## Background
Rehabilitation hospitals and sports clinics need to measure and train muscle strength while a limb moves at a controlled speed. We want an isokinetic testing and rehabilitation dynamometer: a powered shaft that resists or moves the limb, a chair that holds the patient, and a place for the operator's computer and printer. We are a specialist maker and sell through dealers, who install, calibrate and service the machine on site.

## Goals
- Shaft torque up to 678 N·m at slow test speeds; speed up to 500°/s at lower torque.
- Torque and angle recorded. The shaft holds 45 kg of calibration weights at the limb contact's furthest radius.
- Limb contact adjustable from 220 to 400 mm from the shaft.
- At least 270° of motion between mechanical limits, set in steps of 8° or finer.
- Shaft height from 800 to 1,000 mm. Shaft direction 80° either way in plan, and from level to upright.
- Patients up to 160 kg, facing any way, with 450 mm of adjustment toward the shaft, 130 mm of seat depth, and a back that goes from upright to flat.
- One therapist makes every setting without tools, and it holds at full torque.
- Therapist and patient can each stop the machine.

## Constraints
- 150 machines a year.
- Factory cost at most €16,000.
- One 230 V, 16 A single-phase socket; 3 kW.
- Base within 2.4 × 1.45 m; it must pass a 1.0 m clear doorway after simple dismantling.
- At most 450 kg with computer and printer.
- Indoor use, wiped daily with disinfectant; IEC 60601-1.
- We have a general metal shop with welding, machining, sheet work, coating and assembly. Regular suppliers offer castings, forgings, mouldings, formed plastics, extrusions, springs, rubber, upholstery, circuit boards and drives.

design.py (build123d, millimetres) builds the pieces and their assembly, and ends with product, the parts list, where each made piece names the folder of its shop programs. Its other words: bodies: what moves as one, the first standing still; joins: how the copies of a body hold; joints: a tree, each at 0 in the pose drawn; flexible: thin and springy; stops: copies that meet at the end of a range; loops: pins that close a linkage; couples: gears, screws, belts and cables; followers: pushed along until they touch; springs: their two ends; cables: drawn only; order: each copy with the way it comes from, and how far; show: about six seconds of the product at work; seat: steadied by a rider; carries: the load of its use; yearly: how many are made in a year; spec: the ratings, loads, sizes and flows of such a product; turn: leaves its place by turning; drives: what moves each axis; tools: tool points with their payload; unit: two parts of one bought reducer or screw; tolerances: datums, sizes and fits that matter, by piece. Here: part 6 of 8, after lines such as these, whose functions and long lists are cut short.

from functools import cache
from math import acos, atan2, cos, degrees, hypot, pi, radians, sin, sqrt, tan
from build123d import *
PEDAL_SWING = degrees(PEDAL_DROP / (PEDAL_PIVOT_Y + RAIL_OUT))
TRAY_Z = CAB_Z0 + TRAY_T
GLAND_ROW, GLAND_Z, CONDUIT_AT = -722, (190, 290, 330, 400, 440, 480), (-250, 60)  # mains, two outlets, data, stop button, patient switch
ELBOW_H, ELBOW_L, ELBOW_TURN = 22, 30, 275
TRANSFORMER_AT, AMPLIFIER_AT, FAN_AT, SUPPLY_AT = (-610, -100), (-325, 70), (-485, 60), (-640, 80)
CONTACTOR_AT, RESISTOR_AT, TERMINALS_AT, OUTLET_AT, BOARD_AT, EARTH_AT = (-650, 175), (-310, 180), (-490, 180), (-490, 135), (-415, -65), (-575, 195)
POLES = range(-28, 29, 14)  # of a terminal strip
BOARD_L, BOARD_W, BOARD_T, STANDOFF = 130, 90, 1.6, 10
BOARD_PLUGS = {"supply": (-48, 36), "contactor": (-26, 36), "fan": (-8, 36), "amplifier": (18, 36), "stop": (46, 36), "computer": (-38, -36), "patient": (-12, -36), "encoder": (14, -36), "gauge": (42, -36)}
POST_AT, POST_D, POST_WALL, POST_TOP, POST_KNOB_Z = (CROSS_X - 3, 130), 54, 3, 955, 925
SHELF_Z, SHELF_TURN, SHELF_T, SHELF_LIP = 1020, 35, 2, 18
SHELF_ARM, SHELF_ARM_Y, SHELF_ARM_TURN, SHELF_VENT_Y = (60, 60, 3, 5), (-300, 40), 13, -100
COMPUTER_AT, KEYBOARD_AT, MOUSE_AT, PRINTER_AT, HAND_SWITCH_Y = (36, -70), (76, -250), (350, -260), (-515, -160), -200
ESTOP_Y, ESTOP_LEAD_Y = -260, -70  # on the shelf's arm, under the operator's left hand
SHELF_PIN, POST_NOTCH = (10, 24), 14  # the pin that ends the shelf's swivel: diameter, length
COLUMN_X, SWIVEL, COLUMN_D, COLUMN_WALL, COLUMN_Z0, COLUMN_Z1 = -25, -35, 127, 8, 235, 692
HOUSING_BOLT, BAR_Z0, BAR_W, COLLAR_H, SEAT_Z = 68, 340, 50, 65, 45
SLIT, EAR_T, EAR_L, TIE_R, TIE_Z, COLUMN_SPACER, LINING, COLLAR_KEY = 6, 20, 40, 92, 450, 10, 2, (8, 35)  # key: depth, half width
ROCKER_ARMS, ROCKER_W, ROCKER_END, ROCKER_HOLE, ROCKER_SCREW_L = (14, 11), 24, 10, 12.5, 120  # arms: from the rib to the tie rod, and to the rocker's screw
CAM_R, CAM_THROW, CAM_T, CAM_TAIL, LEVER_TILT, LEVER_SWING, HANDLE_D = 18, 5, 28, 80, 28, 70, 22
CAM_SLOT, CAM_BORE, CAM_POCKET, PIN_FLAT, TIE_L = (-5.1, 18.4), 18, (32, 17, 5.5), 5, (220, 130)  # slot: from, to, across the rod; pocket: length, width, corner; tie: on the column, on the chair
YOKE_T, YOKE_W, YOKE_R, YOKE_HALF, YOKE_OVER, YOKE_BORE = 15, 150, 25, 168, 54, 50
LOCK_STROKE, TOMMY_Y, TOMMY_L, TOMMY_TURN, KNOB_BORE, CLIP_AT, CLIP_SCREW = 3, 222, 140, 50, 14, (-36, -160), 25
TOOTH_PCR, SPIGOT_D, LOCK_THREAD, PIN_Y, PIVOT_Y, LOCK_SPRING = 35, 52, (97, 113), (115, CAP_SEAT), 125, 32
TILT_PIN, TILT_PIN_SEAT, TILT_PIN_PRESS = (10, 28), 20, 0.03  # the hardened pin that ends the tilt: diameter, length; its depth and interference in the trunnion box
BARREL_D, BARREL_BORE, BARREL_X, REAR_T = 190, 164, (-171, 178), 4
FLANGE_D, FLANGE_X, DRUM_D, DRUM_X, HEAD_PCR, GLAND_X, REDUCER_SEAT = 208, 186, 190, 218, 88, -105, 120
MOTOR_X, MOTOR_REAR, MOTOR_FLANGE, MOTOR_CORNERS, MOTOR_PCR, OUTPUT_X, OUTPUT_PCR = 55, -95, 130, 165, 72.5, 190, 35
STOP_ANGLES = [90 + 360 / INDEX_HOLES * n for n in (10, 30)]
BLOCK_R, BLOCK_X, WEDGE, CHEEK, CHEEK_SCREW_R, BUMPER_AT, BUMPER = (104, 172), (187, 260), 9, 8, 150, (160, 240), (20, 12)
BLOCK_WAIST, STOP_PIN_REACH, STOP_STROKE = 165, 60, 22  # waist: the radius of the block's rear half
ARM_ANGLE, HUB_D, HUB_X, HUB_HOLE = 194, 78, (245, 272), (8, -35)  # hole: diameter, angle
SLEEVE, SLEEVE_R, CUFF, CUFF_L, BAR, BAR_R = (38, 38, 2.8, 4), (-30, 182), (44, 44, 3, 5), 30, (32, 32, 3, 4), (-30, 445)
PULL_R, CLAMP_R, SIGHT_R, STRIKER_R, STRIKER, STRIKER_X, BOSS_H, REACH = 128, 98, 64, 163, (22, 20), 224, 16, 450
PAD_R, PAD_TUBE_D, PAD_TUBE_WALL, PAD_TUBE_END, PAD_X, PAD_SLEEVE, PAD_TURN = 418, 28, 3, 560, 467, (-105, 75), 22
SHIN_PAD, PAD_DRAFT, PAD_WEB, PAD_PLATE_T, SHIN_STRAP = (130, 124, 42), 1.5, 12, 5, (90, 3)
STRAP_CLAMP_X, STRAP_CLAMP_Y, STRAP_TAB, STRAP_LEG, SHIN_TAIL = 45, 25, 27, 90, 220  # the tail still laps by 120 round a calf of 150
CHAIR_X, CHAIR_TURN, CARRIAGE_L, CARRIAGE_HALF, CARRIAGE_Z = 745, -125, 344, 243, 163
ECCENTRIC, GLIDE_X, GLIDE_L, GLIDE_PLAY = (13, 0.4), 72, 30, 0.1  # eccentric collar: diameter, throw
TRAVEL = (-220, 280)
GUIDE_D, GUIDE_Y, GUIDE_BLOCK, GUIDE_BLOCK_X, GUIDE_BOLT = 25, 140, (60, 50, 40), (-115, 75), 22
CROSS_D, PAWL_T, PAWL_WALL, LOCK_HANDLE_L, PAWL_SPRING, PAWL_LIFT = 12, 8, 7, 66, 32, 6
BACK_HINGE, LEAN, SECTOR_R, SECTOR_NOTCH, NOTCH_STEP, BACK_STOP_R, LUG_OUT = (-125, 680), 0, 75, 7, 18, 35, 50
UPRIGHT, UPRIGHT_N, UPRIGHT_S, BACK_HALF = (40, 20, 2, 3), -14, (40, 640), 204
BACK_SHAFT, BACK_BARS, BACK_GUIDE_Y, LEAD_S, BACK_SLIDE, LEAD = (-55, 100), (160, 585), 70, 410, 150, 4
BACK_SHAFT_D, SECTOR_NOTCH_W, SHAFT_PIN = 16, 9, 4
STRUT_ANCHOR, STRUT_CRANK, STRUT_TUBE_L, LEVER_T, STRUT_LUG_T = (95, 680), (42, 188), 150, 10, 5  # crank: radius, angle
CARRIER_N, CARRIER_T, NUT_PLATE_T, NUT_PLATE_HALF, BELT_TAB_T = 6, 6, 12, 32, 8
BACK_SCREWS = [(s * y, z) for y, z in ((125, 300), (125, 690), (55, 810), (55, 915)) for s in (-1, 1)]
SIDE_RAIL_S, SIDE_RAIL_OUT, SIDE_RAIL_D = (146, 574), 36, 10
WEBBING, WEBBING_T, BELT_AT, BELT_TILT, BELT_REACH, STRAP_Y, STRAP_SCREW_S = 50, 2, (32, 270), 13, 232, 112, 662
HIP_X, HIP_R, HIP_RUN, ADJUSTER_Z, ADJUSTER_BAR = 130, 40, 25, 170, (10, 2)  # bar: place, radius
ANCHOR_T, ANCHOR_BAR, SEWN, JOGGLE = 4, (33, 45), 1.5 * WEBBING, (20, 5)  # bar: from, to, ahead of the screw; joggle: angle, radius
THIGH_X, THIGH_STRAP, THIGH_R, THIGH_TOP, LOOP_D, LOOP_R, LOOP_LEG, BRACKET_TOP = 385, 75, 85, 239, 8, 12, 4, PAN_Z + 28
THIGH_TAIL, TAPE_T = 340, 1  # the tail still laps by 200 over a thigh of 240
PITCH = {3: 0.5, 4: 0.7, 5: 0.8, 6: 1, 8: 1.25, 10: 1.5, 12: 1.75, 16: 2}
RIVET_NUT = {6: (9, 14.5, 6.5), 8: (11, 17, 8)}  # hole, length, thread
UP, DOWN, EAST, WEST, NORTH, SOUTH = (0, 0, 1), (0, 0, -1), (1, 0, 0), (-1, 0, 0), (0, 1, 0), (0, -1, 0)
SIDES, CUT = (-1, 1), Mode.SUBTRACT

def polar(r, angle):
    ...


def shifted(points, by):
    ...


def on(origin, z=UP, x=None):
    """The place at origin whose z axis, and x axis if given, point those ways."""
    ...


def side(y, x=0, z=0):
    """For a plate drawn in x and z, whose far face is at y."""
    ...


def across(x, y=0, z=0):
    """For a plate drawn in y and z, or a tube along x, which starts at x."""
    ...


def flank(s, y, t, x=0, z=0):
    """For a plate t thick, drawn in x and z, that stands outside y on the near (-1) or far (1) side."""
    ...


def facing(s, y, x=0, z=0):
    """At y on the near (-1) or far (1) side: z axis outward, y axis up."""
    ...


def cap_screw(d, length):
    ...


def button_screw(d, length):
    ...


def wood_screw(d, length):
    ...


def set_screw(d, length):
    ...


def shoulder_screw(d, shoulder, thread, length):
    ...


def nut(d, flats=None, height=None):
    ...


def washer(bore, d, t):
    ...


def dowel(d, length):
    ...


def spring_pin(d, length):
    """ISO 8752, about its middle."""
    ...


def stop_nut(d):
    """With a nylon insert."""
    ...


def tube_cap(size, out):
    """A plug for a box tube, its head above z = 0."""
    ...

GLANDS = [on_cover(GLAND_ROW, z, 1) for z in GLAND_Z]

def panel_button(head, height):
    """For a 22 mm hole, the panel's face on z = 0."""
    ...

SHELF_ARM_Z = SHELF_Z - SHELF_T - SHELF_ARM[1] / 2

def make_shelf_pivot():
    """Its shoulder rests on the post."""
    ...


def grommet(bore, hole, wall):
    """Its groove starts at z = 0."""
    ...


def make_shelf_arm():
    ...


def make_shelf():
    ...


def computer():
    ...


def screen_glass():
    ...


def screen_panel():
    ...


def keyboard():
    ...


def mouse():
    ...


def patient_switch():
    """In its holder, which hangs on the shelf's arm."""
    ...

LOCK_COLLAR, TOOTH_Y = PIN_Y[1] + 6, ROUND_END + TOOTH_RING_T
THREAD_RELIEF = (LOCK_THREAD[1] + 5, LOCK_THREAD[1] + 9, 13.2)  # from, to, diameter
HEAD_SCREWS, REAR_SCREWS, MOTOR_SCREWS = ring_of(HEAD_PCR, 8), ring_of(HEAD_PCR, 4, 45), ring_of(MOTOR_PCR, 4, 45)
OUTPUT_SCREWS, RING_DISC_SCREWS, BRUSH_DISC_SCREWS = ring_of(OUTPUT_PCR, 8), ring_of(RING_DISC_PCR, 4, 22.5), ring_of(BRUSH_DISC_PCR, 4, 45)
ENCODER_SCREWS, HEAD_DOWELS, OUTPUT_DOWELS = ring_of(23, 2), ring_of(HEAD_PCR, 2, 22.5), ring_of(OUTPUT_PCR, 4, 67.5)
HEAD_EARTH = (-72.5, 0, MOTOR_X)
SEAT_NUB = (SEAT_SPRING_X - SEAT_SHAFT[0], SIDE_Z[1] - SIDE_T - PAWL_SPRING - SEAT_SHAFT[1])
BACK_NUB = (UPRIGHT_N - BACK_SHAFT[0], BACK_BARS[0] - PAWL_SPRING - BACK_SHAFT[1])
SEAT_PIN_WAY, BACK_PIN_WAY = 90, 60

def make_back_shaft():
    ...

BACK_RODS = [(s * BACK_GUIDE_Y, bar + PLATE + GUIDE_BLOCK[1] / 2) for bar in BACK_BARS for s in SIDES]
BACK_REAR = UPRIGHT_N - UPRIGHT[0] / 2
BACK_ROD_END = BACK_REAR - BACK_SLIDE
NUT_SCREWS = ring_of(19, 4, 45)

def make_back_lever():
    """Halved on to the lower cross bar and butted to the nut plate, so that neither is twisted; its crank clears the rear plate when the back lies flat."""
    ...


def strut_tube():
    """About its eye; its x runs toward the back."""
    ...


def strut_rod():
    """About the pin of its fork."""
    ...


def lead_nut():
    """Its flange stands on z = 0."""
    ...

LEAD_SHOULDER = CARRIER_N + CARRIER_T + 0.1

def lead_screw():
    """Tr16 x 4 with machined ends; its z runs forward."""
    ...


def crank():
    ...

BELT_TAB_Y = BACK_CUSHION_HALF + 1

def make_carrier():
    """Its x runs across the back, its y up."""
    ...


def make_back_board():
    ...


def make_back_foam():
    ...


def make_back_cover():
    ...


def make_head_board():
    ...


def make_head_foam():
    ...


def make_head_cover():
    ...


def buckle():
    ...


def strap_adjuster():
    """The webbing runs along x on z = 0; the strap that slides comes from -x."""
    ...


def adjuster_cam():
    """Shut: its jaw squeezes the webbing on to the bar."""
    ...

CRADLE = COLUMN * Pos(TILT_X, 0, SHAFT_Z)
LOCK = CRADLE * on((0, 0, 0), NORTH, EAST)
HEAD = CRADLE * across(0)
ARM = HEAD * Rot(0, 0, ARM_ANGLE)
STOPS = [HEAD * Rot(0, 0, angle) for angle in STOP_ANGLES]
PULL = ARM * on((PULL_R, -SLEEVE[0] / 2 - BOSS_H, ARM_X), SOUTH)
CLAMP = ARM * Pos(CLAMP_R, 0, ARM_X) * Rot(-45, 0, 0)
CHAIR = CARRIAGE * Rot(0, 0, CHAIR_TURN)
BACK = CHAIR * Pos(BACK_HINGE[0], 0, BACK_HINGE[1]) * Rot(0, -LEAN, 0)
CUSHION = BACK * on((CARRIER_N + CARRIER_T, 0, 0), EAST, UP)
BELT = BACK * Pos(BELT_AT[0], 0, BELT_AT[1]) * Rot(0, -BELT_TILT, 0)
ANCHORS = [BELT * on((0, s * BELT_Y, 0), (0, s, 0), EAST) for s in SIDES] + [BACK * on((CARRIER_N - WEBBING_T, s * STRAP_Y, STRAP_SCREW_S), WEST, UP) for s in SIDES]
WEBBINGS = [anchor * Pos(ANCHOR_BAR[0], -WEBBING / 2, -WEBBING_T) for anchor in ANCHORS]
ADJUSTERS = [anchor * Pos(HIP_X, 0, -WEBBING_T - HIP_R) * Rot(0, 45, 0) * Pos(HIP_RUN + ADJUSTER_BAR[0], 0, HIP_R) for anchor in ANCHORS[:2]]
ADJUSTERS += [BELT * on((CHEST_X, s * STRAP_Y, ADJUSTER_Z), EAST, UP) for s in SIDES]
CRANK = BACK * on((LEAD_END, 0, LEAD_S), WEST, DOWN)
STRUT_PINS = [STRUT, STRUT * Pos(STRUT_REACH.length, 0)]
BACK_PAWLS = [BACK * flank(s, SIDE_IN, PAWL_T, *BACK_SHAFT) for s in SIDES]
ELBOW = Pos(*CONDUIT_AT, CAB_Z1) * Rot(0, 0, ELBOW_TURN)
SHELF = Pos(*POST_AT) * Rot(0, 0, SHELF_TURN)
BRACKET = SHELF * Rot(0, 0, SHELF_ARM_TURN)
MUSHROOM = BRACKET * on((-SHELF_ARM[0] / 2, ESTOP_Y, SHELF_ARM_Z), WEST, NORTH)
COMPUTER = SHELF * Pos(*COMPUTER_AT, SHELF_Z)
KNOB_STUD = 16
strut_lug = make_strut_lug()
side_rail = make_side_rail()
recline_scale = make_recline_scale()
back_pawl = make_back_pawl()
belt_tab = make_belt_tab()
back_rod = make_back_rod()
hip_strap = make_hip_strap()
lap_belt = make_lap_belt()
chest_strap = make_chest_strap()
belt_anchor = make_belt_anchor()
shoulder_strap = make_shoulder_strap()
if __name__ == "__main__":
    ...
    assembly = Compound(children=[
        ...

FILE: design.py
        BACK * side(LEVER_T / 2) * make_back_lever(),  # Back lever-1
        *[CHAIR * flank(s, LEVER_T / 2, STRUT_LUG_T, *STRUT_ANCHOR) * strut_lug for s in SIDES],  # Strut lug
        STRUT_PINS[0] * strut_tube(),  # Back strut tube-1
        STRUT_PINS[1] * strut_rod(),  # Back strut rod-1
        *[place * Pos(0, 0, LEVER_T / 2 + STRUT_LUG_T) * shoulder_screw(10, 20, 8, 13) for place in STRUT_PINS],  # Strut pin
        *[place * on((0, 0, -LEVER_T / 2 - STRUT_LUG_T), DOWN) * stop_nut(8) for place in STRUT_PINS],  # Strut nut
        *[BACK * on((UPRIGHT_N, s * (BACK_HALF + UPRIGHT[1]), SIDE_RAIL_S[0]), (0, s, 0), UP) * side_rail for s in SIDES],  # Side rail
        *[BACK * facing(s, BACK_HALF - 16, 0, -BACK_STOP_R) * dowel(8, 16) for s in SIDES],  # Recline pin
        *[BACK * facing(s, BACK_HALF) * Rot(0, 0, 222.5) * recline_scale for s in SIDES],  # Recline scale
        *[BACK * on((UPRIGHT_N, s * BACK_GUIDE_Y + k * GUIDE_BOLT, bar), DOWN) * cap_screw(8, 25) for bar in BACK_BARS for s in SIDES for k in SIDES],  # Back guide bolt
        BACK * on((BACK_REAR, 0, LEAD_S), WEST, NORTH) * lead_nut(),  # Lead nut-1
        *[BACK * on((BACK_REAR - 10, y, LEAD_S + z), WEST) * cap_screw(5, 20) for y, z in NUT_SCREWS],  # Lead nut screw
        *[place * back_pawl for place in BACK_PAWLS],  # Back pawl
        *[place * Rot(0, 0, BACK_PIN_WAY) * across(0, 0, PAWL_T / 2) * spring_pin(SHAFT_PIN, 28) for place in BACK_PAWLS],  # Back pawl pin
        BACK * side(0, *BACK_SHAFT) * make_back_shaft(),  # Back shaft-1
        BACK * across(CARRIER_N) * make_carrier(),  # Carrier-1
        *[BACK * flank(s, BELT_TAB_Y, BELT_TAB_T, *BELT_AT) * belt_tab for s in SIDES],  # Belt tab
        *[BACK * across(BACK_ROD_END, *p) * back_rod for p in BACK_RODS],  # Back rod
        *[BACK * across(CARRIER_N + CARRIER_T, *p) * button_screw(10, 20) for p in BACK_RODS],  # Back rod screw
        *[BACK * on((BACK_ROD_END, *p), WEST) * washer(10.5, 30, 2.5) for p in BACK_RODS],  # Rod stop washer
        *[BACK * on((BACK_ROD_END - 2.5, *p), WEST) * button_screw(10, 20) for p in BACK_RODS],  # Rod stop screw
        CUSHION * make_back_board(),  # Back board-1
        CUSHION * make_back_foam(),  # Back foam-1
        CUSHION * make_back_cover(),  # Back cover-1
        CUSHION * make_head_board(),  # Headrest board-1
        CUSHION * make_head_foam(),  # Headrest foam-1
        CUSHION * make_head_cover(),  # Headrest cover-1
        *[BACK * on((CARRIER_N, *p), WEST) * wood_screw(5, 16) for p in BACK_SCREWS],  # Back screw
        *[anchor * belt_anchor for anchor in ANCHORS],  # Belt anchor

        *[place * hip_strap for place in WEBBINGS[:2]],  # Hip strap
        *[place * Pos(ADJUSTER_BAR[0], -WEBBING / 2) * lap_belt for place in ADJUSTERS[:2]],  # Lap belt
        *[place * Pos(-ADJUSTER_Z - WEBBING / 2, -WEBBING / 2) * chest_strap for place in ADJUSTERS[2:]],  # Chest strap
        *[anchor * Pos(0, 0, ANCHOR_T) * button_screw(8, 12) for anchor in ANCHORS[:2]],  # Belt screw
        BELT * across(BELT_REACH) * buckle(),  # Buckle-1
        *[place * shoulder_strap for place in WEBBINGS[2:]],  # Shoulder strap
        *[anchor * Pos(0, 0, ANCHOR_T) * button_screw(8, 12) for anchor in ANCHORS[2:]],  # Strap screw
        *[anchor * Pos(0, 0, -WEBBING_T) * washer(8.4, 24, WEBBING_T) for anchor in ANCHORS[2:]],  # Strap washer
        *[place * strap_adjuster() for place in ADJUSTERS],  # Strap adjuster
        *[place * adjuster_cam() for place in ADJUSTERS],  # Adjuster cam
        BACK * across(0, 0, LEAD_S) * lead_screw(),  # Lead screw-1
        BACK * across(LEAD_SHOULDER, 0, LEAD_S) * washer(8.4, 16, 1.6),  # Lead screw washer-1
        BACK * across(LEAD_SHOULDER + 1.6, 0, LEAD_S) * stop_nut(8),  # Lead screw nut-1
        CRANK * crank(),  # Crank-1
        CRANK * on((-14, 0, 8), WEST) * set_screw(6, 8),  # Crank screw-1
        SHELF * Pos(0, 0, POST_TOP) * make_shelf_pivot(),  # Shelf pivot-1
        SHELF * side(POST_D / 2, 0, POST_TOP - POST_NOTCH / 2) * dowel(*SHELF_PIN),  # Shelf stop pin-1
        BRACKET * side(SHELF_ARM_Y[1], 0, SHELF_ARM_Z) * make_shelf_arm(),  # Shelf arm-1
        SHELF * Pos(0, 0, SHELF_Z - SHELF_T) * make_shelf(),  # Shelf-1
        *[BRACKET * on((0, y, SHELF_ARM_Z), (0, s, 0), EAST) * tube_cap(SHELF_ARM, 3) for s, y in zip(SIDES, SHELF_ARM_Y)],  # Shelf arm cap
        BRACKET * Pos(0, HAND_SWITCH_Y, SHELF_ARM_Z - SHELF_ARM[1] / 2) * patient_switch(),  # Patient switch-1
        MUSHROOM * panel_button(40, 32),  # Emergency stop-1
        MUSHROOM * Pos(0, 0, -SHELF_ARM[2] - 5) * nut(22, 27, 5),  # Stop nut-1
        BRACKET * Pos(0, ESTOP_LEAD_Y, SHELF_ARM_Z - SHELF_ARM[1] / 2) * grommet(4.5, 8, SHELF_ARM[2]),  # Lead grommet-1
        COMPUTER * computer(),  # Computer-1
        COMPUTER * screen_glass(),  # Screen bezel-1
        COMPUTER * screen_panel(),  # Screen-1
        SHELF * Pos(*KEYBOARD_AT, SHELF_Z) * keyboard(),  # Keyboard-1
        SHELF * Pos(*MOUSE_AT, SHELF_Z) * mouse(),  # Mouse-1
    ])

# ---------------------------------------------------------------- product

STEEL, STAINLESS, ALLOY, ALUMINIUM, SHEET = "mild steel S235", "stainless steel 304", "alloy steel 42CrMo4", "aluminium 6061-T6", "aluminium 5052-H32"
S355, WEAR_STEEL, SHAFTING, CASE_STEEL = "structural steel S355", "wear steel 450 HB", "hardened shaft steel", "case-hardening steel 16MnCr5"
WHITE, IVORY, BLACK, GRAPHITE, YELLOW, ANODISED = "white paint", "#e4e4e0 paint", "black paint", "#3c3f44 paint", "#f0a818 paint", "#1a1b1e anodised aluminium"
NICKEL = "nickel plated steel"
BRIGHT, BLACKENED, GRIP, FOAM, VINYL_BLACK = "stainless steel", "blackened steel", "#4a505c rubber", "#e8dfb8 rubber", "#17181b plastic"
MOTOR = "brushless servo motor 130 mm, 230 V, 3000 rpm, 7.7 N m rated, 22 N m peak, with Hall sensors and rear-facing sockets"
REDUCER, ENCODER = "cycloidal reducer 35:1, two discs, 700 N m peak", "optical encoder kit 5 V, 2500 lines"
GAS_SPRING, LEAD_SCREW, PC = "low-progression gas spring 10/40, stroke 300, 770 N", "lead screw Tr16 x 4 with flanged nut", "all-in-one computer 24 inch, 230 V"
BACK_STRUT = "oil-damped gas spring 14/28, stroke 50, 2200 N, with eye and fork"  # 124 N m on the flat back, which weighs 120; within 12 N m at every angle
STOP_STATION, BALL_KNOB = "surface-mounted emergency stop 68 x 68 with rear cable entry, 40 mm head, 2 NC", "ball knob 25, bore 10, press-on with steel tolerance ring, DIN 319"
ADJUSTER = "cam buckle for webbing 50, steel frame with two bars"
MAINS_STRIP, OUTLET_STRIP = (f"covered terminal strip 5 x 4 mm2 with fuse {amps} A" for amps in (16, 6.3))
PULL_PIN, STOP_PIN = "index plunger M12 x 1.5, pin 6, travel 6", f"long-stroke index plunger M16 x 1.5, hardened pin 10 with tapered tip, travel {STOP_STROKE}"
HEAD_TURN, SHELF_SWING, LOCK_TURN, PULL_STROKE = (-90 - SWIVEL, 90 - SWIVEL), (-SHELF_TURN, 180 - SHELF_TURN), 360 * LOCK_STROKE / PITCH[16], 6
ADAPTER_SLIDE, TOMMY_SLIDE = (SLEEVE_R[1] + PAD_TUBE_D / 2 - PAD_R, REACH - PAD_R), (22 + 2 * KNOB_BORE - TOMMY_L, 0)
SEAT_RELEASE, BACK_RELEASE = (degrees(PAWL_LIFT / (abs(nub[0]) + 4)) for nub in (SEAT_NUB, BACK_NUB))
BUMPER_ANGLE, STRIKER_ANGLE = WEDGE + degrees(atan2(BUMPER[1], BUMPER_AT[0] - BUMPER[0] / 2)), degrees(atan2(STRIKER[1], 2 * STRIKER_R - STRIKER[0]))
STOP_GAP = 360 - STOP_ANGLES[1] + STOP_ANGLES[0] - 2 * BUMPER_ANGLE
UPPER_STOP = (-STOP_GAP, ARM_ANGLE - STOP_ANGLES[0] - BUMPER_ANGLE - STRIKER_ANGLE)
LOWER_STOP = (ARM_ANGLE - STOP_ANGLES[1] + BUMPER_ANGLE + STRIKER_ANGLE, STOP_GAP)
CHAIR_BACK = {"kickboard": PEDAL_SWING, "chair travel": TRAVEL[1]}
HEAD_AWAY = {"near column lever": LEVER_SWING, "lift.turn": HEAD_TURN[0]}
CHAIR_AWAY = {**CHAIR_BACK, "left chair lever": LEVER_SWING, "chair swivel": -CHAIR_TURN}
CONTACT_RINGS = [f"{name} contact ring-1" for name in ("Supply", "Plus", "Ground", "Minus")]


def copies(name, last, first=1):
    return [f"{name}-{i}" for i in range(first, last + 1)]


def spot(frame, x=0, y=0, z=0):
    return [round(v, 3) for v in (frame * Pos(x, y, z)).position]


def way(frame, direction=UP):
    return [round(v, 6) for v in (frame * Pos(direction)).position - frame.position]


def male(d, start, end, pitch=None):
    start, end = (list(p) if isinstance(p, tuple) else [0, 0, p] for p in (start, end))
    return {"male": True, "d": d, "pitch": pitch or PITCH[d], "from": start, "to": end}


def female(*sizes):
    return {**male(*sizes), "male": False}


def made(folder, material, finish, *threads):
    return {"folder": folder, "material": material, "finish": finish, **({"threads": list(threads)} if threads else {})}


def bought(name):
    return {"bought": name}


def unit(name, finish, grams, *threads):
    return {"bought": name, "finish": finish, "grams": grams, **({"threads": list(threads)} if threads else {})}


def plastic(name, grams, *threads):
    return unit(name, "black plastic", grams, *threads)


def rubber(name, grams, *threads):
    return {**unit(name, "black rubber", grams, *threads), "material": "rubber"}


def tape(width, length):
    return {**unit(f"sew-on hook tape {width} wide, cut {length} long", "black fabric", round(0.0003 * width * length)), "material": "fabric"}


def bumper(name):
    return rubber(name, 14, male(6, 0, -10))


def pillar(length):
    return unit(f"hexagon standoff M3 x {length} + 6, male-female", "brass", round(0.2 * length + 0.1, 1), male(3, 0, -6), female(3, length, max(length - 7, 0.5)))


def blind_nut(d, grams, sheet="0.5-3"):
    _, length, thread = RIVET_NUT[d]
    return unit(f"blind rivet nut M{d}, reduced head, sheet {sheet}, steel", "zinc steel", grams, female(d, thread - length, -length))


def slotted_pin(length):
    return {**unit(f"slotted spring pin ISO 8752 {SHAFT_PIN} x {length}, heavy duty", BLACKENED, round(0.059 * length, 1)), "material": "spring steel"}


def weld_nut(d, height, grams):
    return unit(f"hexagon weld nut M{d}, DIN 929", "steel", grams, female(d, 0, height))


def joined(how, one, *others):
    return [[other, one, how] for other in others]


def paired(how, these, those):
    return [[a, b, how] for a, b in zip(these, those)]


def joint(kind, name, parent, moves, frame, axis=UP, span=None, **more):
    return {"name": name, "type": kind, "on": parent, "moves": moves, "at": spot(frame), "axis": way(frame, axis), **({"range": span} if span else {}), **more}


def stop(name, at, *between):
    return {"joint": name, "at": at, "between": list(between)}


def point(body, frame, at, direction):
    return [body, spot(frame, *at), way(frame, tuple(Vector(direction).normalized()))]


def fixed(at, direction):
    return point("base", Pos(), at, direction)


def cable(d, finish, *points):
    return {"d": d, "finish": f"{finish} rubber", "through": list(points)}


def arch(d, finish, start, end, height):
    """Inside the cabinet, from one upright terminal over to another."""
    return cable(d, finish, fixed(start, UP), fixed(((start[0] + end[0]) / 2, (start[1] + end[1]) / 2, height), (end[0] - start[0], end[1] - start[1], 0)), fixed(end, DOWN))


def terminal(unit_at, x, y, z):
    return unit_at[0] + x, unit_at[1] + y, TRAY_Z + z


def put(names, direction=None, travel=60, frame=Pos(), **more):
    return {"put": [names] if isinstance(names, str) else names, **({"from": way(frame, direction), "travel": travel} if direction else {}), **more}


def each_side(near, far, travel=60, frame=Pos()):
    return [put(near, SOUTH, travel, frame), put(far, NORTH, travel, frame)]


def along_path(names, frame, *moves):
    return put(names, path=[way(frame, move) for move in moves])


def up_and_aside(near, far, rise, frame=Pos()):
    return [along_path(names, frame, (0, 0, rise), (0, s * 400, 0)) for s, names in zip(SIDES, (near, far))]


def group(name, *steps):
    return {"group": name, "steps": list(steps)}


STRIP, OUTLETS = ([[terminal(at, x, y, 18) for x in POLES] for y in (-8, 8)] for at in (TERMINALS_AT, OUTLET_AT))
DRIVER = [terminal(AMPLIFIER_AT, x, -29, 214) for x in range(-60, 61, 24)]
PLUG = {name: terminal(BOARD_AT, *at, STANDOFF + BOARD_T) for name, at in BOARD_PLUGS.items()}
MAINS = GLANDS[0]
CONDUIT = [point("head", CRADLE, (GLAND_X, 0, -BARREL_D / 2 - 20), DOWN), point("head", CRADLE, (-112, -80, -200), SOUTH), point("column", CRADLE, (-135, -150, -110), (-0.2, 0.1, 1)),
           point("column", CRADLE, (-140, -128, 0), UP), point("column", CRADLE, (-95, -195, 80), (0.5, -1, 0)), point("column", CRADLE, (-62, -270, -10), DOWN),
           *[point("column", CRADLE, (CLIP_AT[0], -YOKE_HALF - 16, CLIP_AT[1] + z), DOWN) for z in (8, -8)],
           fixed((-222, -172, 680), (-0.6, -0.5, -0.7)), fixed((-285, -255, 610), (0, -0.7, -0.7)), fixed((-222, -268, 560), (0.7, 0.7, 0)), fixed((-205, -140, 552), NORTH),
           point("base", ELBOW, (ELBOW_L, 0, ELBOW_H), WEST)]


def through_conduit(x, y):
    """From inside the drive head to inside the cabinet, that far off the middle of the fittings."""
    return [point("head", HEAD, (x, 12 - BARREL_D / 2, GLAND_X + y), SOUTH), *CONDUIT, point("base", ELBOW, (x, y, -4), DOWN), point("base", ELBOW, (x, y, -20), DOWN)]


def across_and_out(i):
    """Across the cabinet, and out through a gland of its own."""
    return [fixed((-600, 140, GLAND_Z[i]), (-1, 0.3, 0)), *[point("base", GLANDS[i], (0, 0, z), UP) for z in (-14, 24)]]


def up_the_post(apart):
    return fixed((POST_AT[0] + 40 + apart, POST_AT[1] + 150, 640), UP)


# The patient takes the stop switch out of its holder and keeps it in the hand: its lead has two spare turns on the floor, 3.9 m from the gland against 1.8 m to the furthest grip
SPARE_LEAD = [fixed((-700, 330, 220), DOWN), *[fixed((*shifted([polar(170 - 4 * i, 90 * i - 90)], (-560, 470))[0], 2 + i // 2), (*polar(1, 90 * i), 0)) for i in range(8)], fixed((-745, 320, 160), (-0.1, -0.2, 1))]

HEAD_STEPS = [
    group("barrel", put("Barrel-1"), *each_side("Trunnion box-1", "Trunnion-1", 60, CRADLE), *each_side(["Pivot bush-1", "Tilt stop pin-1", "Balance spring-1"], copies("Tooth ring dowel", 4), 70, CRADLE), put("Tilt scale-1", NORTH, 60, CRADLE),
          put("Tooth ring-1", UP, 60, LOCK), put(["Trunnion bush-1", *copies("Tooth ring screw", 4)], UP, 60, LOCK), put("Head conduit fitting-1", DOWN)),
    group("reducer", put(["Reducer case-1", *copies("Reducer bearing", 2), "Reducer seal-1", "Reducer fast shaft-1", *copies("Cycloidal disc", 2), "Reducer slow shaft-1"]),
          put([*copies("Head dowel", 2), *copies("Torque shaft dowel", 4)], UP, 60, HEAD)),
    group("torque shaft", put("Torque shaft-1"), put(copies("Strain gauge", 4), UP, 80, HEAD), put(copies("Ring standoff", 4), UP, 80, HEAD)),
    group("ring disc", put("Ring disc-1"), put(CONTACT_RINGS, UP, 20, HEAD)),
    group("faceplate", put("Stop disc-1"), put(["Dust seal-1", *copies("Brush standoff", 4)], DOWN, 60, HEAD), put("Brush disc-1", DOWN, 60, HEAD), put([*copies("Brush", 8), *copies("Brush disc screw", 4)], DOWN, 60, HEAD)),
    *[group(f"stop block {i}", put(f"Stop block-{i}"), *each_side(f"Stop bumper-{2 * i - 1}", f"Stop bumper-{2 * i}", 60, frame)) for i, frame in enumerate(STOPS, 1)],
    group("arm", put("Arm sleeve-1"), put("Sleeve cuff-1", EAST, 60, ARM), put(["Arm hub-1", "Striker-1"], DOWN, 60, ARM), put("Pull boss-1", UP, 60, PULL), put("Clamp boss-1", UP, 60, CLAMP), put("Axis dot-1", UP, 60, ARM)),
    group("head", put("@barrel"), put("@reducer", UP, 160, HEAD),
          put(["Motor stator-1", "Motor rotor-1"], DOWN, 300, HEAD), put([*copies("Motor screw", 4), "Earth tag-3"], DOWN, 260, HEAD), put("Earth screw-3", DOWN, 260, HEAD),
          put(["Encoder body-1", "Encoder disc-1"], DOWN, 100, HEAD), put(copies("Encoder screw", 2), DOWN, 100, HEAD), put("Rear cover-1", DOWN, 60, HEAD), put(copies("Rear cover screw", 4), DOWN, 60, HEAD), put("@torque shaft", UP, 60, HEAD), put(copies("Torque shaft screw", 8), UP, 100, HEAD),
          put("@ring disc", UP, 80, HEAD), put(copies("Ring disc screw", 4), UP, 80, HEAD), put("Drum-1", UP, 100, HEAD), put("Stop ring-1", UP, 100, HEAD), put("Stop ring-2", UP, 100, HEAD),
          put("@faceplate", UP, 80, HEAD), put(copies("Head screw", 8), UP, 100, HEAD), *[put(f"@stop block {i}", EAST, 80, frame) for i, frame in enumerate(STOPS, 1)],
          *[put(name, (0, s, 0), 40, frame * Rot(0, 0, s * WEDGE)) for name, frame, s in zip(copies("Cheek screw", 4), [STOPS[0]] * 2 + [STOPS[1]] * 2, 2 * SIDES)],
          put(["Stop pin body-1", "Stop pin-1"], DOWN, 70, HEAD), put(["Stop pin body-2", "Stop pin-2"], DOWN, 70, HEAD), put("@arm", UP, 60, HEAD), put("Hub screw-1", SOUTH, 80, ARM)),
]
HEAD_COPIES = [name for built in HEAD_STEPS for step in built["steps"] for name in step["put"] if not name.startswith("@")]

product = {
    "name": "Isokinetic testing and rehabilitation dynamometer",
    "yearly": 150,
    "pieces": {
        "Near rail tube": made("near_rail_tube", STEEL, WHITE),
        "Far rail tube": made("far_rail_tube", STEEL, WHITE),
        "Bulkhead": made("bulkhead", STEEL, WHITE),
        "Rail rib": made("rail_rib", STEEL, WHITE),
        "Spring bridge": made("spring_bridge", STEEL, WHITE),
        "Spine": made("spine", STEEL, WHITE),
        "Spring seat": made("spring_seat", STEEL, WHITE),
        "Column deck": made("column_deck", STEEL, WHITE),
        "Skirt": made("skirt", STEEL, WHITE),
        "Shroud post": made("shroud_post", STEEL, WHITE),
        "Inner cross tube": made("inner_cross_tube", STEEL, WHITE),
        "Side tube": made("side_tube", STEEL, WHITE),
        "Outer cross tube": made("outer_cross_tube", STEEL, WHITE),
        "Spigot": made("spigot", STEEL, WHITE),
        "Post": made("post", STEEL, WHITE),
        "Near outrigger": made("near_outrigger", STEEL, WHITE),
        "Far outrigger": made("far_outrigger", STEEL, WHITE),
        "Spigot nut": blind_nut(8, 5.3),
        "Outrigger screw": bought("ISO7380 M8x20"),
        "Outrigger cap": plastic("ribbed tube plug 50 x 50", 25),
        "Foot nut": weld_nut(12, 10, 14),
        "Foot lock nut": bought("ISO4035 M12"),
        "Levelling foot": unit("steel machine glide, base 50, M12 stem 48 long", "zinc steel", 140, male(12, 20, 68)),
        "Track seat": made("track_seat", STEEL, WHITE),
        "Track": made("track", "steel C45", BLACKENED),
        "Track screw": bought("ISO10642 M6x12"),
        "Travel stop screw": bought("ISO4762 M6x12"),
        "Deck": made("deck", STEEL, WHITE),
        "Deck screw": bought("ISO10642 M4x10"),
        "Grip patch": made("grip_patch", "rubber NBR", GRIP),
        "Grip dot": made("grip_dot", "rubber NBR", GRIP),
        "Travel scale": made("travel_scale", SHEET, "aluminium"),
        "End plate": made("end_plate", STEEL, WHITE),
        "Foot bar": made("foot_bar", STEEL, WHITE),
        "End screw": bought("ISO7380 M8x20"),
        "Foot bar screw": bought("ISO7380 M8x40"),
        "Pedal pivot": unit("shoulder screw 10 x 40, M8, ISO 7379", BLACKENED, 39, male(8, -40, -53)),
        "Pedal spring": made("pedal_spring", "spring steel", "steel"),
        "Upper spring peg": bought("ISO4026 M8x16"),
        "Kickboard": made("kickboard", STEEL, YELLOW),
        "Tread": made("tread", "rubber NBR", "black rubber"),
        "Lock strip": made("lock_strip", WEAR_STEEL, YELLOW),
        "Pedal arm": made("pedal_arm", S355, YELLOW),
        "Lower spring peg": bought("ISO4026 M8x20"),
        "Tray": made("tray", "galvanised steel DX51D", "zinc steel"),
        "Frame nut": blind_nut(6, 3.4),
        "Unit nut": bought("CLINCH M4"),
        "Board nut": bought("CLINCH M3"),
        "Cover nut": bought("CLINCH M5"),
        "Tray screw": bought("ISO7380 M6x16"),
        "Transformer": unit("toroidal isolation transformer 230 V to 230 V 3 kVA with potted centre, inrush limiter and thermal fuse", "grey plastic", 19500),
        "Transformer bolt": bought("ISO4762 M8x120"),
        "Transformer nut": bought("ISO4032 M8"),
        "Servo amplifier": unit("servo amplifier 230 V, 12 A rated, 36 A peak, with safe torque off and dynamic brake", "aluminium", 3200),
        "Amplifier screw": bought("ISO4762 M5x12"),
        "Power supply": unit("enclosed power supply 230 V to 24 V 50 W", "aluminium", 230),
        "Contactor": unit("contactor 25 A with auxiliary contact, coil 24 V 4 W", "grey plastic", 380),
        "Braking resistor": unit("braking resistor 33 ohm 200 W in aluminium case with thermal cut-out", "aluminium", 340),
        "Terminal strip": unit(MAINS_STRIP, "grey plastic", 55),
        "Terminal insert": unit(MAINS_STRIP, "brass", 7),
        "Outlet strip": unit(OUTLET_STRIP, "grey plastic", 55),
        "Outlet insert": unit(OUTLET_STRIP, "brass", 7),
        "Unit screw": bought("ISO4762 M4x8"),
        "Fan": plastic("fan 92 x 25, 24 V 2 W", 95),
        "Fan screw": bought("ISO4762 M4x30"),
        "Earth tag": unit("ring terminal M5", "brass", 2),
        "Earth screw": bought("ISO4762 M5x12"),
        "Tray nut": bought("ISO4032 M5"),
        "Board standoff": pillar(STANDOFF),
        "Control board": made("control_board", "FR4", "green"),
        "Board screw": bought("ISO7380 M3x6"),
        "Switch bracket": made("switch_bracket", "ABS V0", "black plastic"),
        "Main switch": unit("latching main switch 22 mm, two poles, 250 V 16 A, lit", "#2fae6b plastic", 45, male(22, 0, -16, 1.5)),
        "Switch nut": plastic("panel nut M22 x 1.5", 3, female(22, 0, 5, 1.5)),
        "Cabinet cover": made("cabinet_cover", "ABS V0", "black plastic"),
        "Cover screw": bought("ISO7380 M5x10"),
        "Door nut": blind_nut(6, 3.4, "3-5"),
        "Cabinet door": made("cabinet_door", "ABS V0", "black plastic"),
        "Door screw": bought("ISO7380 M6x20"),
        "Door washer": unit("large washer M6, ISO 7093", "zinc steel", 2.8),
        "Emergency stop": unit("latching mushroom stop switch, 2 NC, 24 V, for a 22 mm hole", "red plastic", 60, male(22, 0, -16, 1.5)),
        "Stop nut": plastic("panel nut M22 x 1.5", 3, female(22, 0, 5, 1.5)),
        "Stop station base": unit(STOP_STATION, "grey plastic", 71),
        "Stop station lid": unit(STOP_STATION, "yellow plastic", 40),
        "Stop station button": unit(STOP_STATION, "red plastic", 45),
        "Stop station screw": bought("ISO4762 M4x14"),
        "Stop station washer": bought("ISO7089 M4"),
        "Stop station nut": bought("ISO4032 M4"),
        "Mains gland": plastic("cable gland M20 x 1.5 with strain relief, for one cable of 6 to 12", 14, male(20, 0, -11, 1.5)),
        "Cord gland": plastic("cable gland M12 x 1.5 with strain relief, for one cable of 3.5 to 7", 5, male(12, 0, -11, 1.5)),
        "Lead gland": plastic("cable gland M12 x 1.5 with strain relief, for one cable of 2 to 5", 5, male(12, 0, -11, 1.5)),
        "Mains plug": plastic("mains plug CEE 7/7, 230 V 16 A, earthed", 55),
        "Mains gland nut": plastic("lock nut M20 x 1.5", 3, female(20, 0, 5, 1.5)),
        "Gland nut": plastic("lock nut M12 x 1.5", 1, female(12, 0, 5, 1.5)),
        "Conduit elbow": plastic("conduit elbow M25 x 1.5", 35, male(25, 0, -12, 1.5)),
        "Conduit nut": plastic("lock nut M25 x 1.5", 5, female(25, 0, 6, 1.5)),
        "Printer": unit("laser printer 230 V", "white plastic", 14800),
        "Housing flange": made("housing_flange", STEEL, BLACK),
        "Housing tube": made("housing_tube", STEEL, BLACK),
        "Housing side bar": made("side_bar", STEEL, BLACK),
        "Housing back bar": made("back_bar", STEEL, BLACK),
        "Housing ring": made("housing_ring", STEEL, BLACK),
        "Housing bolt": bought("ISO4762 M10x20"),
        "Column bush": made("column_bush", "PTFE", "white plastic"),
        "Bush screw": bought("ISO7380 M4x10"),
        "Swivel key": made("swivel_key", ALLOY, BLACKENED),
        "Key screw": bought("ISO4762 M5x10"),
        "Column collar": made("column_collar", S355, BLACKENED),
        "Collar lining": unit(f"woven brake lining {COLLAR_H} x {LINING}, cut to length", "#6b5a3c plastic", 72),
        "Column collar screw": bought("ISO10642 M8x20"),
        "Clamp rocker": made("clamp_rocker", ALLOY, BLACKENED),
        "Rocker screw": bought(f"ISO4762 M10x{ROCKER_SCREW_L}"),
        "Rocker nut": bought("ISO7040 M10"),
        "Column tie rod": bought(f"ISO4762 M10x{TIE_L[0]}"),
        "Tie rod nut": bought("ISO7040 M10"),
        "Clamp washer": {**unit("conical spring washer M10, DIN 6796, 3.2 high when free", BLACKENED, 6.5), "material": "spring steel"},
        "Column spacer": made("column_spacer", "steel C45", BLACKENED),
        "Cam pin": made("cam_pin", ALLOY, BLACKENED),
        "Lock cam": made("cam", CASE_STEEL, YELLOW),
        "Lock lever": made("lock_lever", STEEL, YELLOW),
        "Lift buffer": bumper("rubber buffer 20 x 24, M6"),
        "Gas spring tube": unit(GAS_SPRING, BLACK, 880, male(8, 0, -18)),
        "Gas spring nut": bought("ISO4032 M8"),
        "Near shroud": made("near_shroud", "ABS", "black plastic"),
        "Far shroud": made("far_shroud", "ABS", "black plastic"),
        "Shroud screw": bought("ISO7380 M5x10"),
        "Front panel": made("front_panel", "ABS", "black plastic"),
        "Shroud lap": made("shroud_lap", "ABS", "black plastic"),
        "Shroud rivet": plastic("nylon push rivet 5, grip 6 to 7.5", 0.4),
        "Swivel scale": made("swivel_scale", SHEET, "aluminium"),
        "Column": made("column", STAINLESS, "chrome"),
        "Column scale": made("column_scale", SHEET, "aluminium"),
        "Top plate": made("top_plate", STAINLESS, BRIGHT),
        "Stop plate": made("stop_plate", STEEL, "zinc steel"),
        "Stop plate screw": bought("ISO4762 M4x16"),
        "Gas spring rod": unit(GAS_SPRING, "chrome", 330, male(8, 0, 9)),
        "Yoke": made("yoke", STEEL, BLACK),
        "Yoke bolt": bought("ISO7380 M10x25"),
        "Tilt stop pin": unit(f"hardened dowel pin {TILT_PIN[0]} m6 x {TILT_PIN[1]}, steel, ISO 8734", "steel", 17.3),
        "Tilt lining": unit("friction washer 51 x 66 x 5, brake lining", "#6b5a3c plastic", 13),
        "Conduit clip": plastic("clip for conduit 26", 4),
        "Clip screw": bought("ISO7380 M5x10"),
        "Pivot cap": made("pivot_cap", "steel C45", BLACKENED),
        "Pivot cap screw": bought("ISO10642 M6x25"),
        "Lock dowel": unit("hardened dowel pin 10 m6 x 28, steel, ISO 8734", "steel", 17.3),
        "Lock cap": made("lock_cap", "steel C45", BLACKENED),
        "Lock cap screw": bought("ISO10642 M6x40"),
        "Lock ring": made("lock_ring", ALLOY, BLACKENED),
        "Lock pin": made("lock_pin", "steel C45", "steel"),
        "Lock screw": made("lock_screw", ALLOY, "chrome", male(16, LOCK_THREAD[0], THREAD_RELIEF[0])),
        "Tommy bar": made("tommy_bar", ALLOY, "chrome"),
        "Ball knob": plastic(BALL_KNOB, 9),
        "Barrel": made("barrel", ALUMINIUM, IVORY),
        "Trunnion box": made("trunnion_box", ALUMINIUM, IVORY),
        "Trunnion": made("trunnion", ALUMINIUM, IVORY),
        "Balance spring": made("balance_spring", "spring steel", "steel"),
        "Pivot bush": unit("wrapped bronze bush 40 x 44 x 20", "bronze", 44),
        "Trunnion bush": unit("wrapped bronze bush 40 x 44 x 20", "bronze", 44),
        "Lock spring": made("lock_spring", "spring steel", "steel"),
        "Tooth ring": made("tooth_ring", ALLOY, BLACKENED, female(16, *[y - TOOTH_Y for y in LOCK_THREAD])),
        "Tooth ring dowel": bought("ISO2338 10x24"),
        "Tooth ring screw": bought("ISO4762 M8x16"),
        "Tilt scale": made("tilt_scale", SHEET, "aluminium"),
        "Rear cover": made("rear_cover", SHEET, IVORY),
        "Rear cover screw": bought("ISO10642 M4x12"),
        "Head conduit fitting": plastic("conduit fitting M25 x 1.5", 24, male(25, 0, -12, 1.5)),
        "Motor stator": unit(MOTOR, BLACK, 7400, *[female(3, (*p, MOTOR_REAR), (*p, MOTOR_REAR + 8)) for p in ENCODER_SCREWS]),
        "Motor screw": bought("ISO4762 M8x25"),
        "Encoder body": plastic(ENCODER, 70),
        "Encoder screw": bought("ISO4762 M3x30"),
        "Reducer case": unit(REDUCER, "steel", 10600, *[female(8, (*p, MOTOR_X), (*p, MOTOR_X + 18)) for p in MOTOR_SCREWS], female(5, HEAD_EARTH, (*HEAD_EARTH[:2], MOTOR_X + 14))),
        "Reducer bearing": unit(REDUCER, "steel", 560),
        "Reducer seal": rubber(REDUCER, 35),
        "Drum": made("drum", ALUMINIUM, ANODISED),
        "Stop disc": made("stop_disc", ALUMINIUM, ANODISED),
        "Dust seal": rubber("shaft seal 35 x 52 x 7, NBR", 14),
        "Head dowel": bought("ISO2338 6x60"),
        "Head screw": bought("ISO4762 M6x70"),  # class 12.9, tightened to 13 N m on degreased flange faces
        "Brush standoff": pillar(5),
        "Brush disc": made("brush_disc", "FR4", "green"),
        "Brush disc screw": bought("ISO7380 M3x5"),
        "Brush": {**made("brush", "phosphor bronze", "gold"), "flexible": True},
        "Motor rotor": unit(MOTOR, "steel", 2800),
        "Encoder disc": unit(ENCODER, "aluminium", 8),
        "Reducer fast shaft": unit(REDUCER, "steel", 400),
        "Cycloidal disc": unit(REDUCER, "steel", 680),
        "Reducer slow shaft": unit(REDUCER, "steel", 4700, *[female(8, (*p, OUTPUT_X), (*p, OUTPUT_X - 20)) for p in OUTPUT_SCREWS]),
        "Torque shaft": made("torque_shaft", ALLOY, "steel"),
        "Torque shaft screw": bought("ISO4762 M8x25"),  # class 12.9, tightened to 38 N m on degreased flange faces
        "Torque shaft dowel": bought("ISO2338 8x20"),
        "Strain gauge": unit("foil strain gauge 350 ohm, 45 degree grid", "#c07a28 plastic", 0.1),
        "Ring standoff": pillar(12),
        "Ring disc": made("ring_disc", "FR4", "green"),
        "Supply contact ring": made("supply_ring", "phosphor bronze", "gold"),
        "Plus contact ring": made("plus_ring", "phosphor bronze", "gold"),
        "Ground contact ring": made("ground_ring", "phosphor bronze", "gold"),
        "Minus contact ring": made("minus_ring", "phosphor bronze", "gold"),
        "Ring disc screw": bought("ISO7380 M3x6"),
        "Arm hub": made("arm_hub", ALLOY, NICKEL),
        "Hub screw": bought("ISO4762 M10x50"),
        "Arm sleeve": made("arm_sleeve", ALLOY, NICKEL),
        "Sleeve cuff": made("sleeve_cuff", ALLOY, NICKEL),
        "Striker": made("striker", ALLOY, NICKEL),
        "Pull boss": made("pull_boss", ALLOY, NICKEL),
        "Clamp boss": made("clamp_boss", ALLOY, NICKEL),
        "Axis dot": plastic("self-adhesive cover disc 26", 0.2),
        "Pull pin body": unit(PULL_PIN, BRIGHT, 22, male(12, 0, -16, 1.5)),
        "Pull pin": plastic(PULL_PIN, 16),
        "Clamp screw": unit("T-handle screw M10 x 24", "#f5c400 plastic", 38, male(10, 0, 24)),
        "Adapter bar": made("adapter_bar", ALLOY, NICKEL),
        "Adapter cap": plastic("ribbed tube plug 32 x 32", 6),

        "Pad tube": made("pad_tube", ALLOY, NICKEL),
        "Pad collar": made("pad_collar", ALLOY, NICKEL),
        "Snap button": {**unit("snap button 6 for tube 28", BRIGHT, 5), "flexible": True},
        "Pad sleeve": made("pad_sleeve", STEEL, GRAPHITE),
        "Pad web": made("pad_web", STEEL, GRAPHITE),
        "Pad plate": made("pad_plate", STEEL, GRAPHITE),
        "Shin pad": made("shin_pad", "foam", VINYL_BLACK),
        "Shin loop": made("shin_loop", S355, GRAPHITE),
        "Shin strap": made("shin_strap", "fabric", "black fabric"),
        "Shin hook tape": tape(SHIN_STRAP[0], SHIN_TAIL),
        "Strap clamp": made("strap_clamp", STEEL, GRAPHITE),
        "Strap clamp screw": bought("ISO7380 M5x10"),
        "Stop ring": made("stop_ring", ALUMINIUM, ANODISED),
        "Stop block": made("stop_block", ALUMINIUM, ANODISED),
        "Cheek screw": bought("ISO10642 M5x16"),
        "Stop bumper": bumper("cast polyurethane buffer 20 x 12, 95 Shore A, M6"),
        "Stop pin body": unit(STOP_PIN, BLACKENED, 55, male(16, 0, -38, 1.5)),
        "Stop pin": plastic(STOP_PIN, 60),
        "Carriage plate": made("carriage_plate", STEEL, WHITE),
        "Carriage tube": made("carriage_tube", STEEL, WHITE),
        "Catch": made("catch", WEAR_STEEL, WHITE),
        "Carriage cap": unit("ribbed tube plug 60 x 60", "white plastic", 18),
        "Cam follower": unit("stud-type track roller 22 x 12, M10 x 1.25, sealed, hexagon socket at both ends", "steel", 45, male(10, -11, -23, 1.25)),
        "Eccentric follower": unit("stud-type track roller 22 x 12, M10 x 1.25, sealed, hexagon socket at both ends, with eccentric collar 13, throw 0.4", "steel", 49, male(10, (ECCENTRIC[1], 0, -11), (ECCENTRIC[1], 0, -23), 1.25)),
        "Roller spacer": unit("steel spacer 10.5 x 16 x 6", "zinc steel", 5),
        "Eccentric spacer": unit("steel spacer 13.2 x 18 x 6", "zinc steel", 5.5),
        "Roller nut": bought("ISO4032 M10x1.25"),
        "Side glide": unit("hexagon thrust screw M12 x 30 with acetal pad", "zinc steel", 39, male(12, 2, GLIDE_L + 2)),
        "Glide lock nut": bought("ISO4035 M12"),
        "Pedestal flange": made("pedestal_flange", STEEL, BLACK),
        "Pedestal": made("pedestal", STEEL, BLACK),
        "Pedestal hub": made("pedestal_hub", STEEL, BLACK),
        "Pedestal bolt": bought("ISO7380 M10x25"),
        "Spindle bush": unit("flanged bronze bush 50 x 60 x 45", "bronze", 380),
        "Swivel band": made("swivel_band", SHEET, "aluminium"),
        "Spindle": made("spindle", "steel C45", "steel"),
        "Spindle washer": made("spindle_washer", STEEL, "zinc steel"),
        "Spindle screw": bought("ISO4762 M10x20"),
        "Swivel plate": made("swivel_plate", S355, BLACK),
        "Spindle bolt": bought("ISO10642 M10x25"),
        "Socket plate": made("socket_plate", STEEL, BLACK),
        "Socket": made("socket", STEEL, BLACK),
        "Seat rack": made("seat_rack", S355, BLACK),
        "Chair collar": made("chair_collar", STEEL, BLACK),
        "Chair lining": unit("woven brake lining 140 x 2, cut to length", "#6b5a3c plastic", 170),
        "Collar stud": made("collar_stud", S355, BLACK),
        "Chair ear": made("chair_ear", STEEL, BLACK),
        "Chair tie rod": bought(f"ISO4762 M10x{TIE_L[1]}"),
        "Chair spacer": made("chair_spacer", "steel C45", BLACKENED),
        "Swivel pointer": made("swivel_pointer", STEEL, BLACK),
        "Swivel pointer screw": bought("ISO7380 M4x10"),
        "Seat pointer": made("seat_pointer", "acetal (POM)", "red plastic"),
        "Seat pointer screw": bought("ISO7380 M4x16"),
        "Guide block": made("guide_block", ALUMINIUM, ANODISED),
        "Guide bush": unit("wrapped bush 25 x 28 x 40, PTFE lined", "bronze", 38),
        "Seat guide bolt": bought("ISO4762 M8x25"),
        "Knob nut": weld_nut(8, 6.5, 5),
        "Star knob": plastic("star knob 40, M8 x 16 stud, DIN 6336", 26, male(8, 0, -KNOB_STUD)),
        "Side plate": made("side_plate", S355, BLACK),
        "Front plate": made("front_plate", S355, BLACK),
        "Rear plate": made("rear_plate", STEEL, BLACK),
        "Seat bridge": made("seat_bridge", STEEL, BLACK),
        "Shaft bracket": made("shaft_bracket", STEEL, BLACK),
        "Right grip": made("right_grip", S355, BLACK),
        "Left grip": made("left_grip", S355, BLACK),
        "Grip sleeve": rubber("rubber hand grip 20 x 130", 80),
        "Seat rod": made("seat_rod", SHAFTING, "steel"),
        "Seat rod screw": bought("ISO7380 M10x25"),
        "Seat scale": made("seat_scale", SHEET, "aluminium"),
        "Pawl spring": made("pawl_spring", "spring steel", "steel"),
        "Pawl stop screw": bought("ISO4026 M8x30"),
        "Latch ledge": made("latch_ledge", S355, BLACK),
        "Latch lug": made("latch_lug", S355, BLACK),
        "Seat buffer": bumper("rubber buffer 20 x 25, M6"),
        "Latch spring": made("latch_spring", "spring steel", "steel"),
        "Latch rod": made("latch_rod", "steel C45", BLACKENED),
        "Latch clip": bought("DIN6799 12"),
        "Latch knob": plastic(BALL_KNOB, 9),
        "Pivot lock nut": bought("ISO4035 M10"),
        "Back pivot": unit("low shoulder screw 16 x 10, M12", BLACKENED, 66, male(12, -10, -28)),
        "Back pivot nut": bought("ISO4035 M12"),
        "Back pivot washer": unit("PTFE washer 16 x 30 x 1", "white plastic", 1),
        "Seat pawl": made("seat_pawl", "steel C45", BLACKENED),
        "Seat shaft": made("seat_shaft", "steel C45", BLACKENED),
        "Seat pawl pin": slotted_pin(24),
        "Lock handle": made("lock_handle", STEEL, YELLOW),
        "Handle pin": slotted_pin(18),
        "Seat pan": made("seat_pan", S355, BLACK),
        "Seat lug": made("seat_lug", STEEL, BLACK),
        "Seat tongue": made("seat_tongue", S355, BLACK),
        "Seat pivot": unit("low shoulder screw 12 x 10, M10", BLACKENED, 35, male(10, -10, -26)),
        "Receiver bracket": made("receiver_bracket", STEEL, BLACK),
        "Side receiver": made("side_receiver", STEEL, BLACK),
        "Front receiver": made("front_receiver", STEEL, BLACK),
        "Seat board": made("seat_board", "plywood", "birch"),
        "Seat foam": made("seat_foam", "foam", FOAM),
        "Seat cover": made("seat_cover", "leather", VINYL_BLACK),
        "Seat screw": bought("WOOD 5x20"),
        "Strap loop": made("strap_loop", S355, BLACK),
        "Thigh strap": made("thigh_strap", "fabric", "black fabric"),
        "Thigh hook tape": tape(THIGH_STRAP, THIGH_TAIL),
        "Restraint post": made("restraint_post", STAINLESS, BRIGHT),
        "Restraint cap": plastic("ribbed tube plug 32 x 32", 6),
        "Restraint arm": made("restraint_arm", STAINLESS, BRIGHT),
        "Restraint rod": made("restraint_rod", S355, BLACK),
        "Restraint knob": plastic("star knob 40, M8 x 45 stud, DIN 6336", 36, male(8, 0, -45)),
        "Leg roller": rubber("foam roller 90 x 165, bore 20", 130),
        "Back lug": made("back_lug", S355, BLACK),
        "Upright": made("upright", S355, BLACK),
        "Upright cap": plastic("ribbed tube plug 40 x 20", 5),
        "Lower cross bar": made("lower_back_bar", STEEL, BLACK),
        "Upper cross bar": made("upper_back_bar", STEEL, BLACK),
        "Nut plate": made("nut_plate", S355, BLACK),
        "Back lever": made("back_lever", S355, BLACK),
        "Strut lug": made("strut_lug", S355, BLACK),
        "Back strut tube": unit(BACK_STRUT, BLACK, 260),
        "Back strut rod": unit(BACK_STRUT, "chrome", 230),
        "Strut pin": unit("shoulder screw 10 x 20, M8, ISO 7379", BLACKENED, 26, male(8, -20, -33)),
        "Strut nut": bought("ISO7040 M8"),
        "Side rail": made("side_rail", S355, BLACK),
        "Recline pin": bought("ISO2338 8x16"),
        "Recline scale": made("recline_scale", SHEET, "aluminium"),
        "Back guide bolt": bought("ISO4762 M8x25"),
        "Lead nut": unit(LEAD_SCREW, "bronze", 210),
        "Lead nut screw": bought("ISO4762 M5x20"),
        "Back pawl": made("back_pawl", WEAR_STEEL, BLACKENED),
        "Back pawl pin": slotted_pin(28),
        "Back shaft": made("back_shaft", "steel C45", BLACKENED),
        "Carrier": made("carrier", S355, BLACK),
        "Belt tab": made("belt_tab", S355, BLACK),
        "Back rod": made("back_rod", SHAFTING, "steel"),
        "Back rod screw": bought("ISO7380 M10x20"),
        "Rod stop washer": unit("large washer M10, ISO 7093", "zinc steel", 12),
        "Rod stop screw": bought("ISO7380 M10x20"),
        "Back board": made("back_board", "plywood", "birch"),
        "Back foam": made("back_foam", "foam", FOAM),
        "Back cover": made("back_cover", "leather", VINYL_BLACK),
        "Headrest board": made("head_board", "plywood", "birch"),
        "Headrest foam": made("head_foam", "foam", FOAM),
        "Headrest cover": made("head_cover", "leather", VINYL_BLACK),
        "Back screw": bought("WOOD 5x16"),
        "Hip strap": made("hip_strap", "fabric", "black fabric"),
        "Lap belt": made("lap_belt", "fabric", "black fabric"),
        "Chest strap": made("chest_strap", "fabric", "black fabric"),
        "Belt screw": bought("ISO7380 M8x12"),
        "Belt anchor": made("belt_anchor", S355, "zinc steel"),
        "Buckle": plastic("lap belt buckle 50", 130),
        "Shoulder strap": made("shoulder_strap", "fabric", "black fabric"),
        "Strap screw": bought("ISO7380 M8x12"),
        "Strap washer": unit("large washer M8, ISO 7093", "zinc steel", 6.2),
        "Strap adjuster": unit(ADJUSTER, "zinc steel", 59),
        "Adjuster cam": plastic(ADJUSTER, 13),
        "Lead screw": unit(LEAD_SCREW, "steel", 300, male(8, LEAD_SHOULDER, LEAD_SHOULDER + 11.5)),
        "Lead screw washer": bought("ISO7089 M8"),
        "Lead screw nut": bought("ISO7040 M8"),
        "Crank": plastic("hand crank 64, bore 12", 110, female(6, (-14, 0, 8), (-6, 0, 8))),
        "Crank screw": bought("ISO4026 M6x8"),
        "Shelf pivot": made("shelf_pivot", STEEL, WHITE),
        "Shelf stop pin": bought("ISO2338 10x24"),
        "Shelf arm": made("shelf_arm", STEEL, WHITE),
        "Shelf": made("shelf", S355, WHITE),
        "Shelf arm cap": unit("ribbed tube plug 60 x 60", "white plastic", 18),
        "Patient switch": plastic("hand-held stop switch, 1 NC, with 4 m of lead, in its self-adhesive holder", 120),
        "Lead grommet": rubber("rubber grommet 4.5 x 8 x 3", 0.4),
        "Computer": unit(PC, "white plastic", 5200),
        "Screen bezel": plastic(PC, 200),
        "Screen": unit(PC, "#c9cde0 plastic", 600),
        "Keyboard": unit("wireless keyboard", "white plastic", 520),
        "Mouse": unit("wireless mouse", "white plastic", 80),
    },
    "bodies": {
        "base": ["Near rail tube-1"],
        "kickboard": ["Kickboard-1", "Tread-1", "Lock strip-1", *copies("Pedal arm", 2), *copies("Lower spring peg", 2)],
        "head": ["Earth tag-3", "Earth screw-3", "Barrel-1", "Trunnion box-1", "Trunnion-1", "Pivot bush-1", "Trunnion bush-1", "Lock spring-1", "Tooth ring-1", "Tilt stop pin-1", "Balance spring-1",
            *copies("Tooth ring dowel", 4), *copies("Tooth ring screw", 4), "Tilt scale-1", "Rear cover-1", *copies("Rear cover screw", 4), "Head conduit fitting-1",
            "Motor stator-1", *copies("Motor screw", 4), "Encoder body-1", *copies("Encoder screw", 2), "Reducer case-1", *copies("Reducer bearing", 2), "Reducer seal-1",
            "Drum-1", "Stop disc-1", "Dust seal-1", *copies("Head dowel", 2), *copies("Head screw", 8), *copies("Brush standoff", 4), "Brush disc-1",
            *copies("Brush disc screw", 4), *copies("Brush", 8)],
        "swivel": [*copies("Clamp washer", 4, 3), *copies("Cam pin", 4, 3), "Tie rod nut-2", "Chair lining-1", "Collar stud-1", "Spindle-1", "Spindle washer-1", "Spindle screw-1", "Swivel plate-1", *copies("Spindle bolt", 6),
            "Socket plate-1", "Socket-1", "Seat rack-1", "Chair collar-1", *copies("Chair ear", 2), "Chair tie rod-1",
            *copies("Chair spacer", 2), *copies("Swivel pointer", 2), *copies("Swivel pointer screw", 2), *copies("Seat pointer", 2), *copies("Seat pointer screw", 2),
            *copies("Guide block", 4), *copies("Guide bush", 4), *copies("Seat guide bolt", 8), "Knob nut-2", "Star knob-2"],
        "near column lever": ["Lock cam-1", "Lock lever-1"],
        "far column lever": ["Lock cam-2", "Lock lever-2"],
        "left chair lever": ["Lock cam-3", "Lock lever-3"],
        "right chair lever": ["Lock cam-4", "Lock lever-4"],
        "column": ["Column-1", "Column scale-1", "Top plate-1", "Stop plate-1", *copies("Stop plate screw", 4), "Gas spring rod-1", "Yoke-1", *copies("Yoke bolt", 4),
            "Tilt lining-1", "Lock ring-1", "Lock pin-1", "Conduit clip-1", "Clip screw-1", "Pivot cap-1", *copies("Pivot cap screw", 6), *copies("Lock dowel", 4), "Lock cap-1",
            *copies("Lock cap screw", 8)],
        "lock screw": ["Lock screw-1"],
        "tommy bar": ["Tommy bar-1", *copies("Ball knob", 2)],
        "rotor": ["Motor rotor-1", "Encoder disc-1", "Reducer fast shaft-1"],
        "first disc": ["Cycloidal disc-1"],
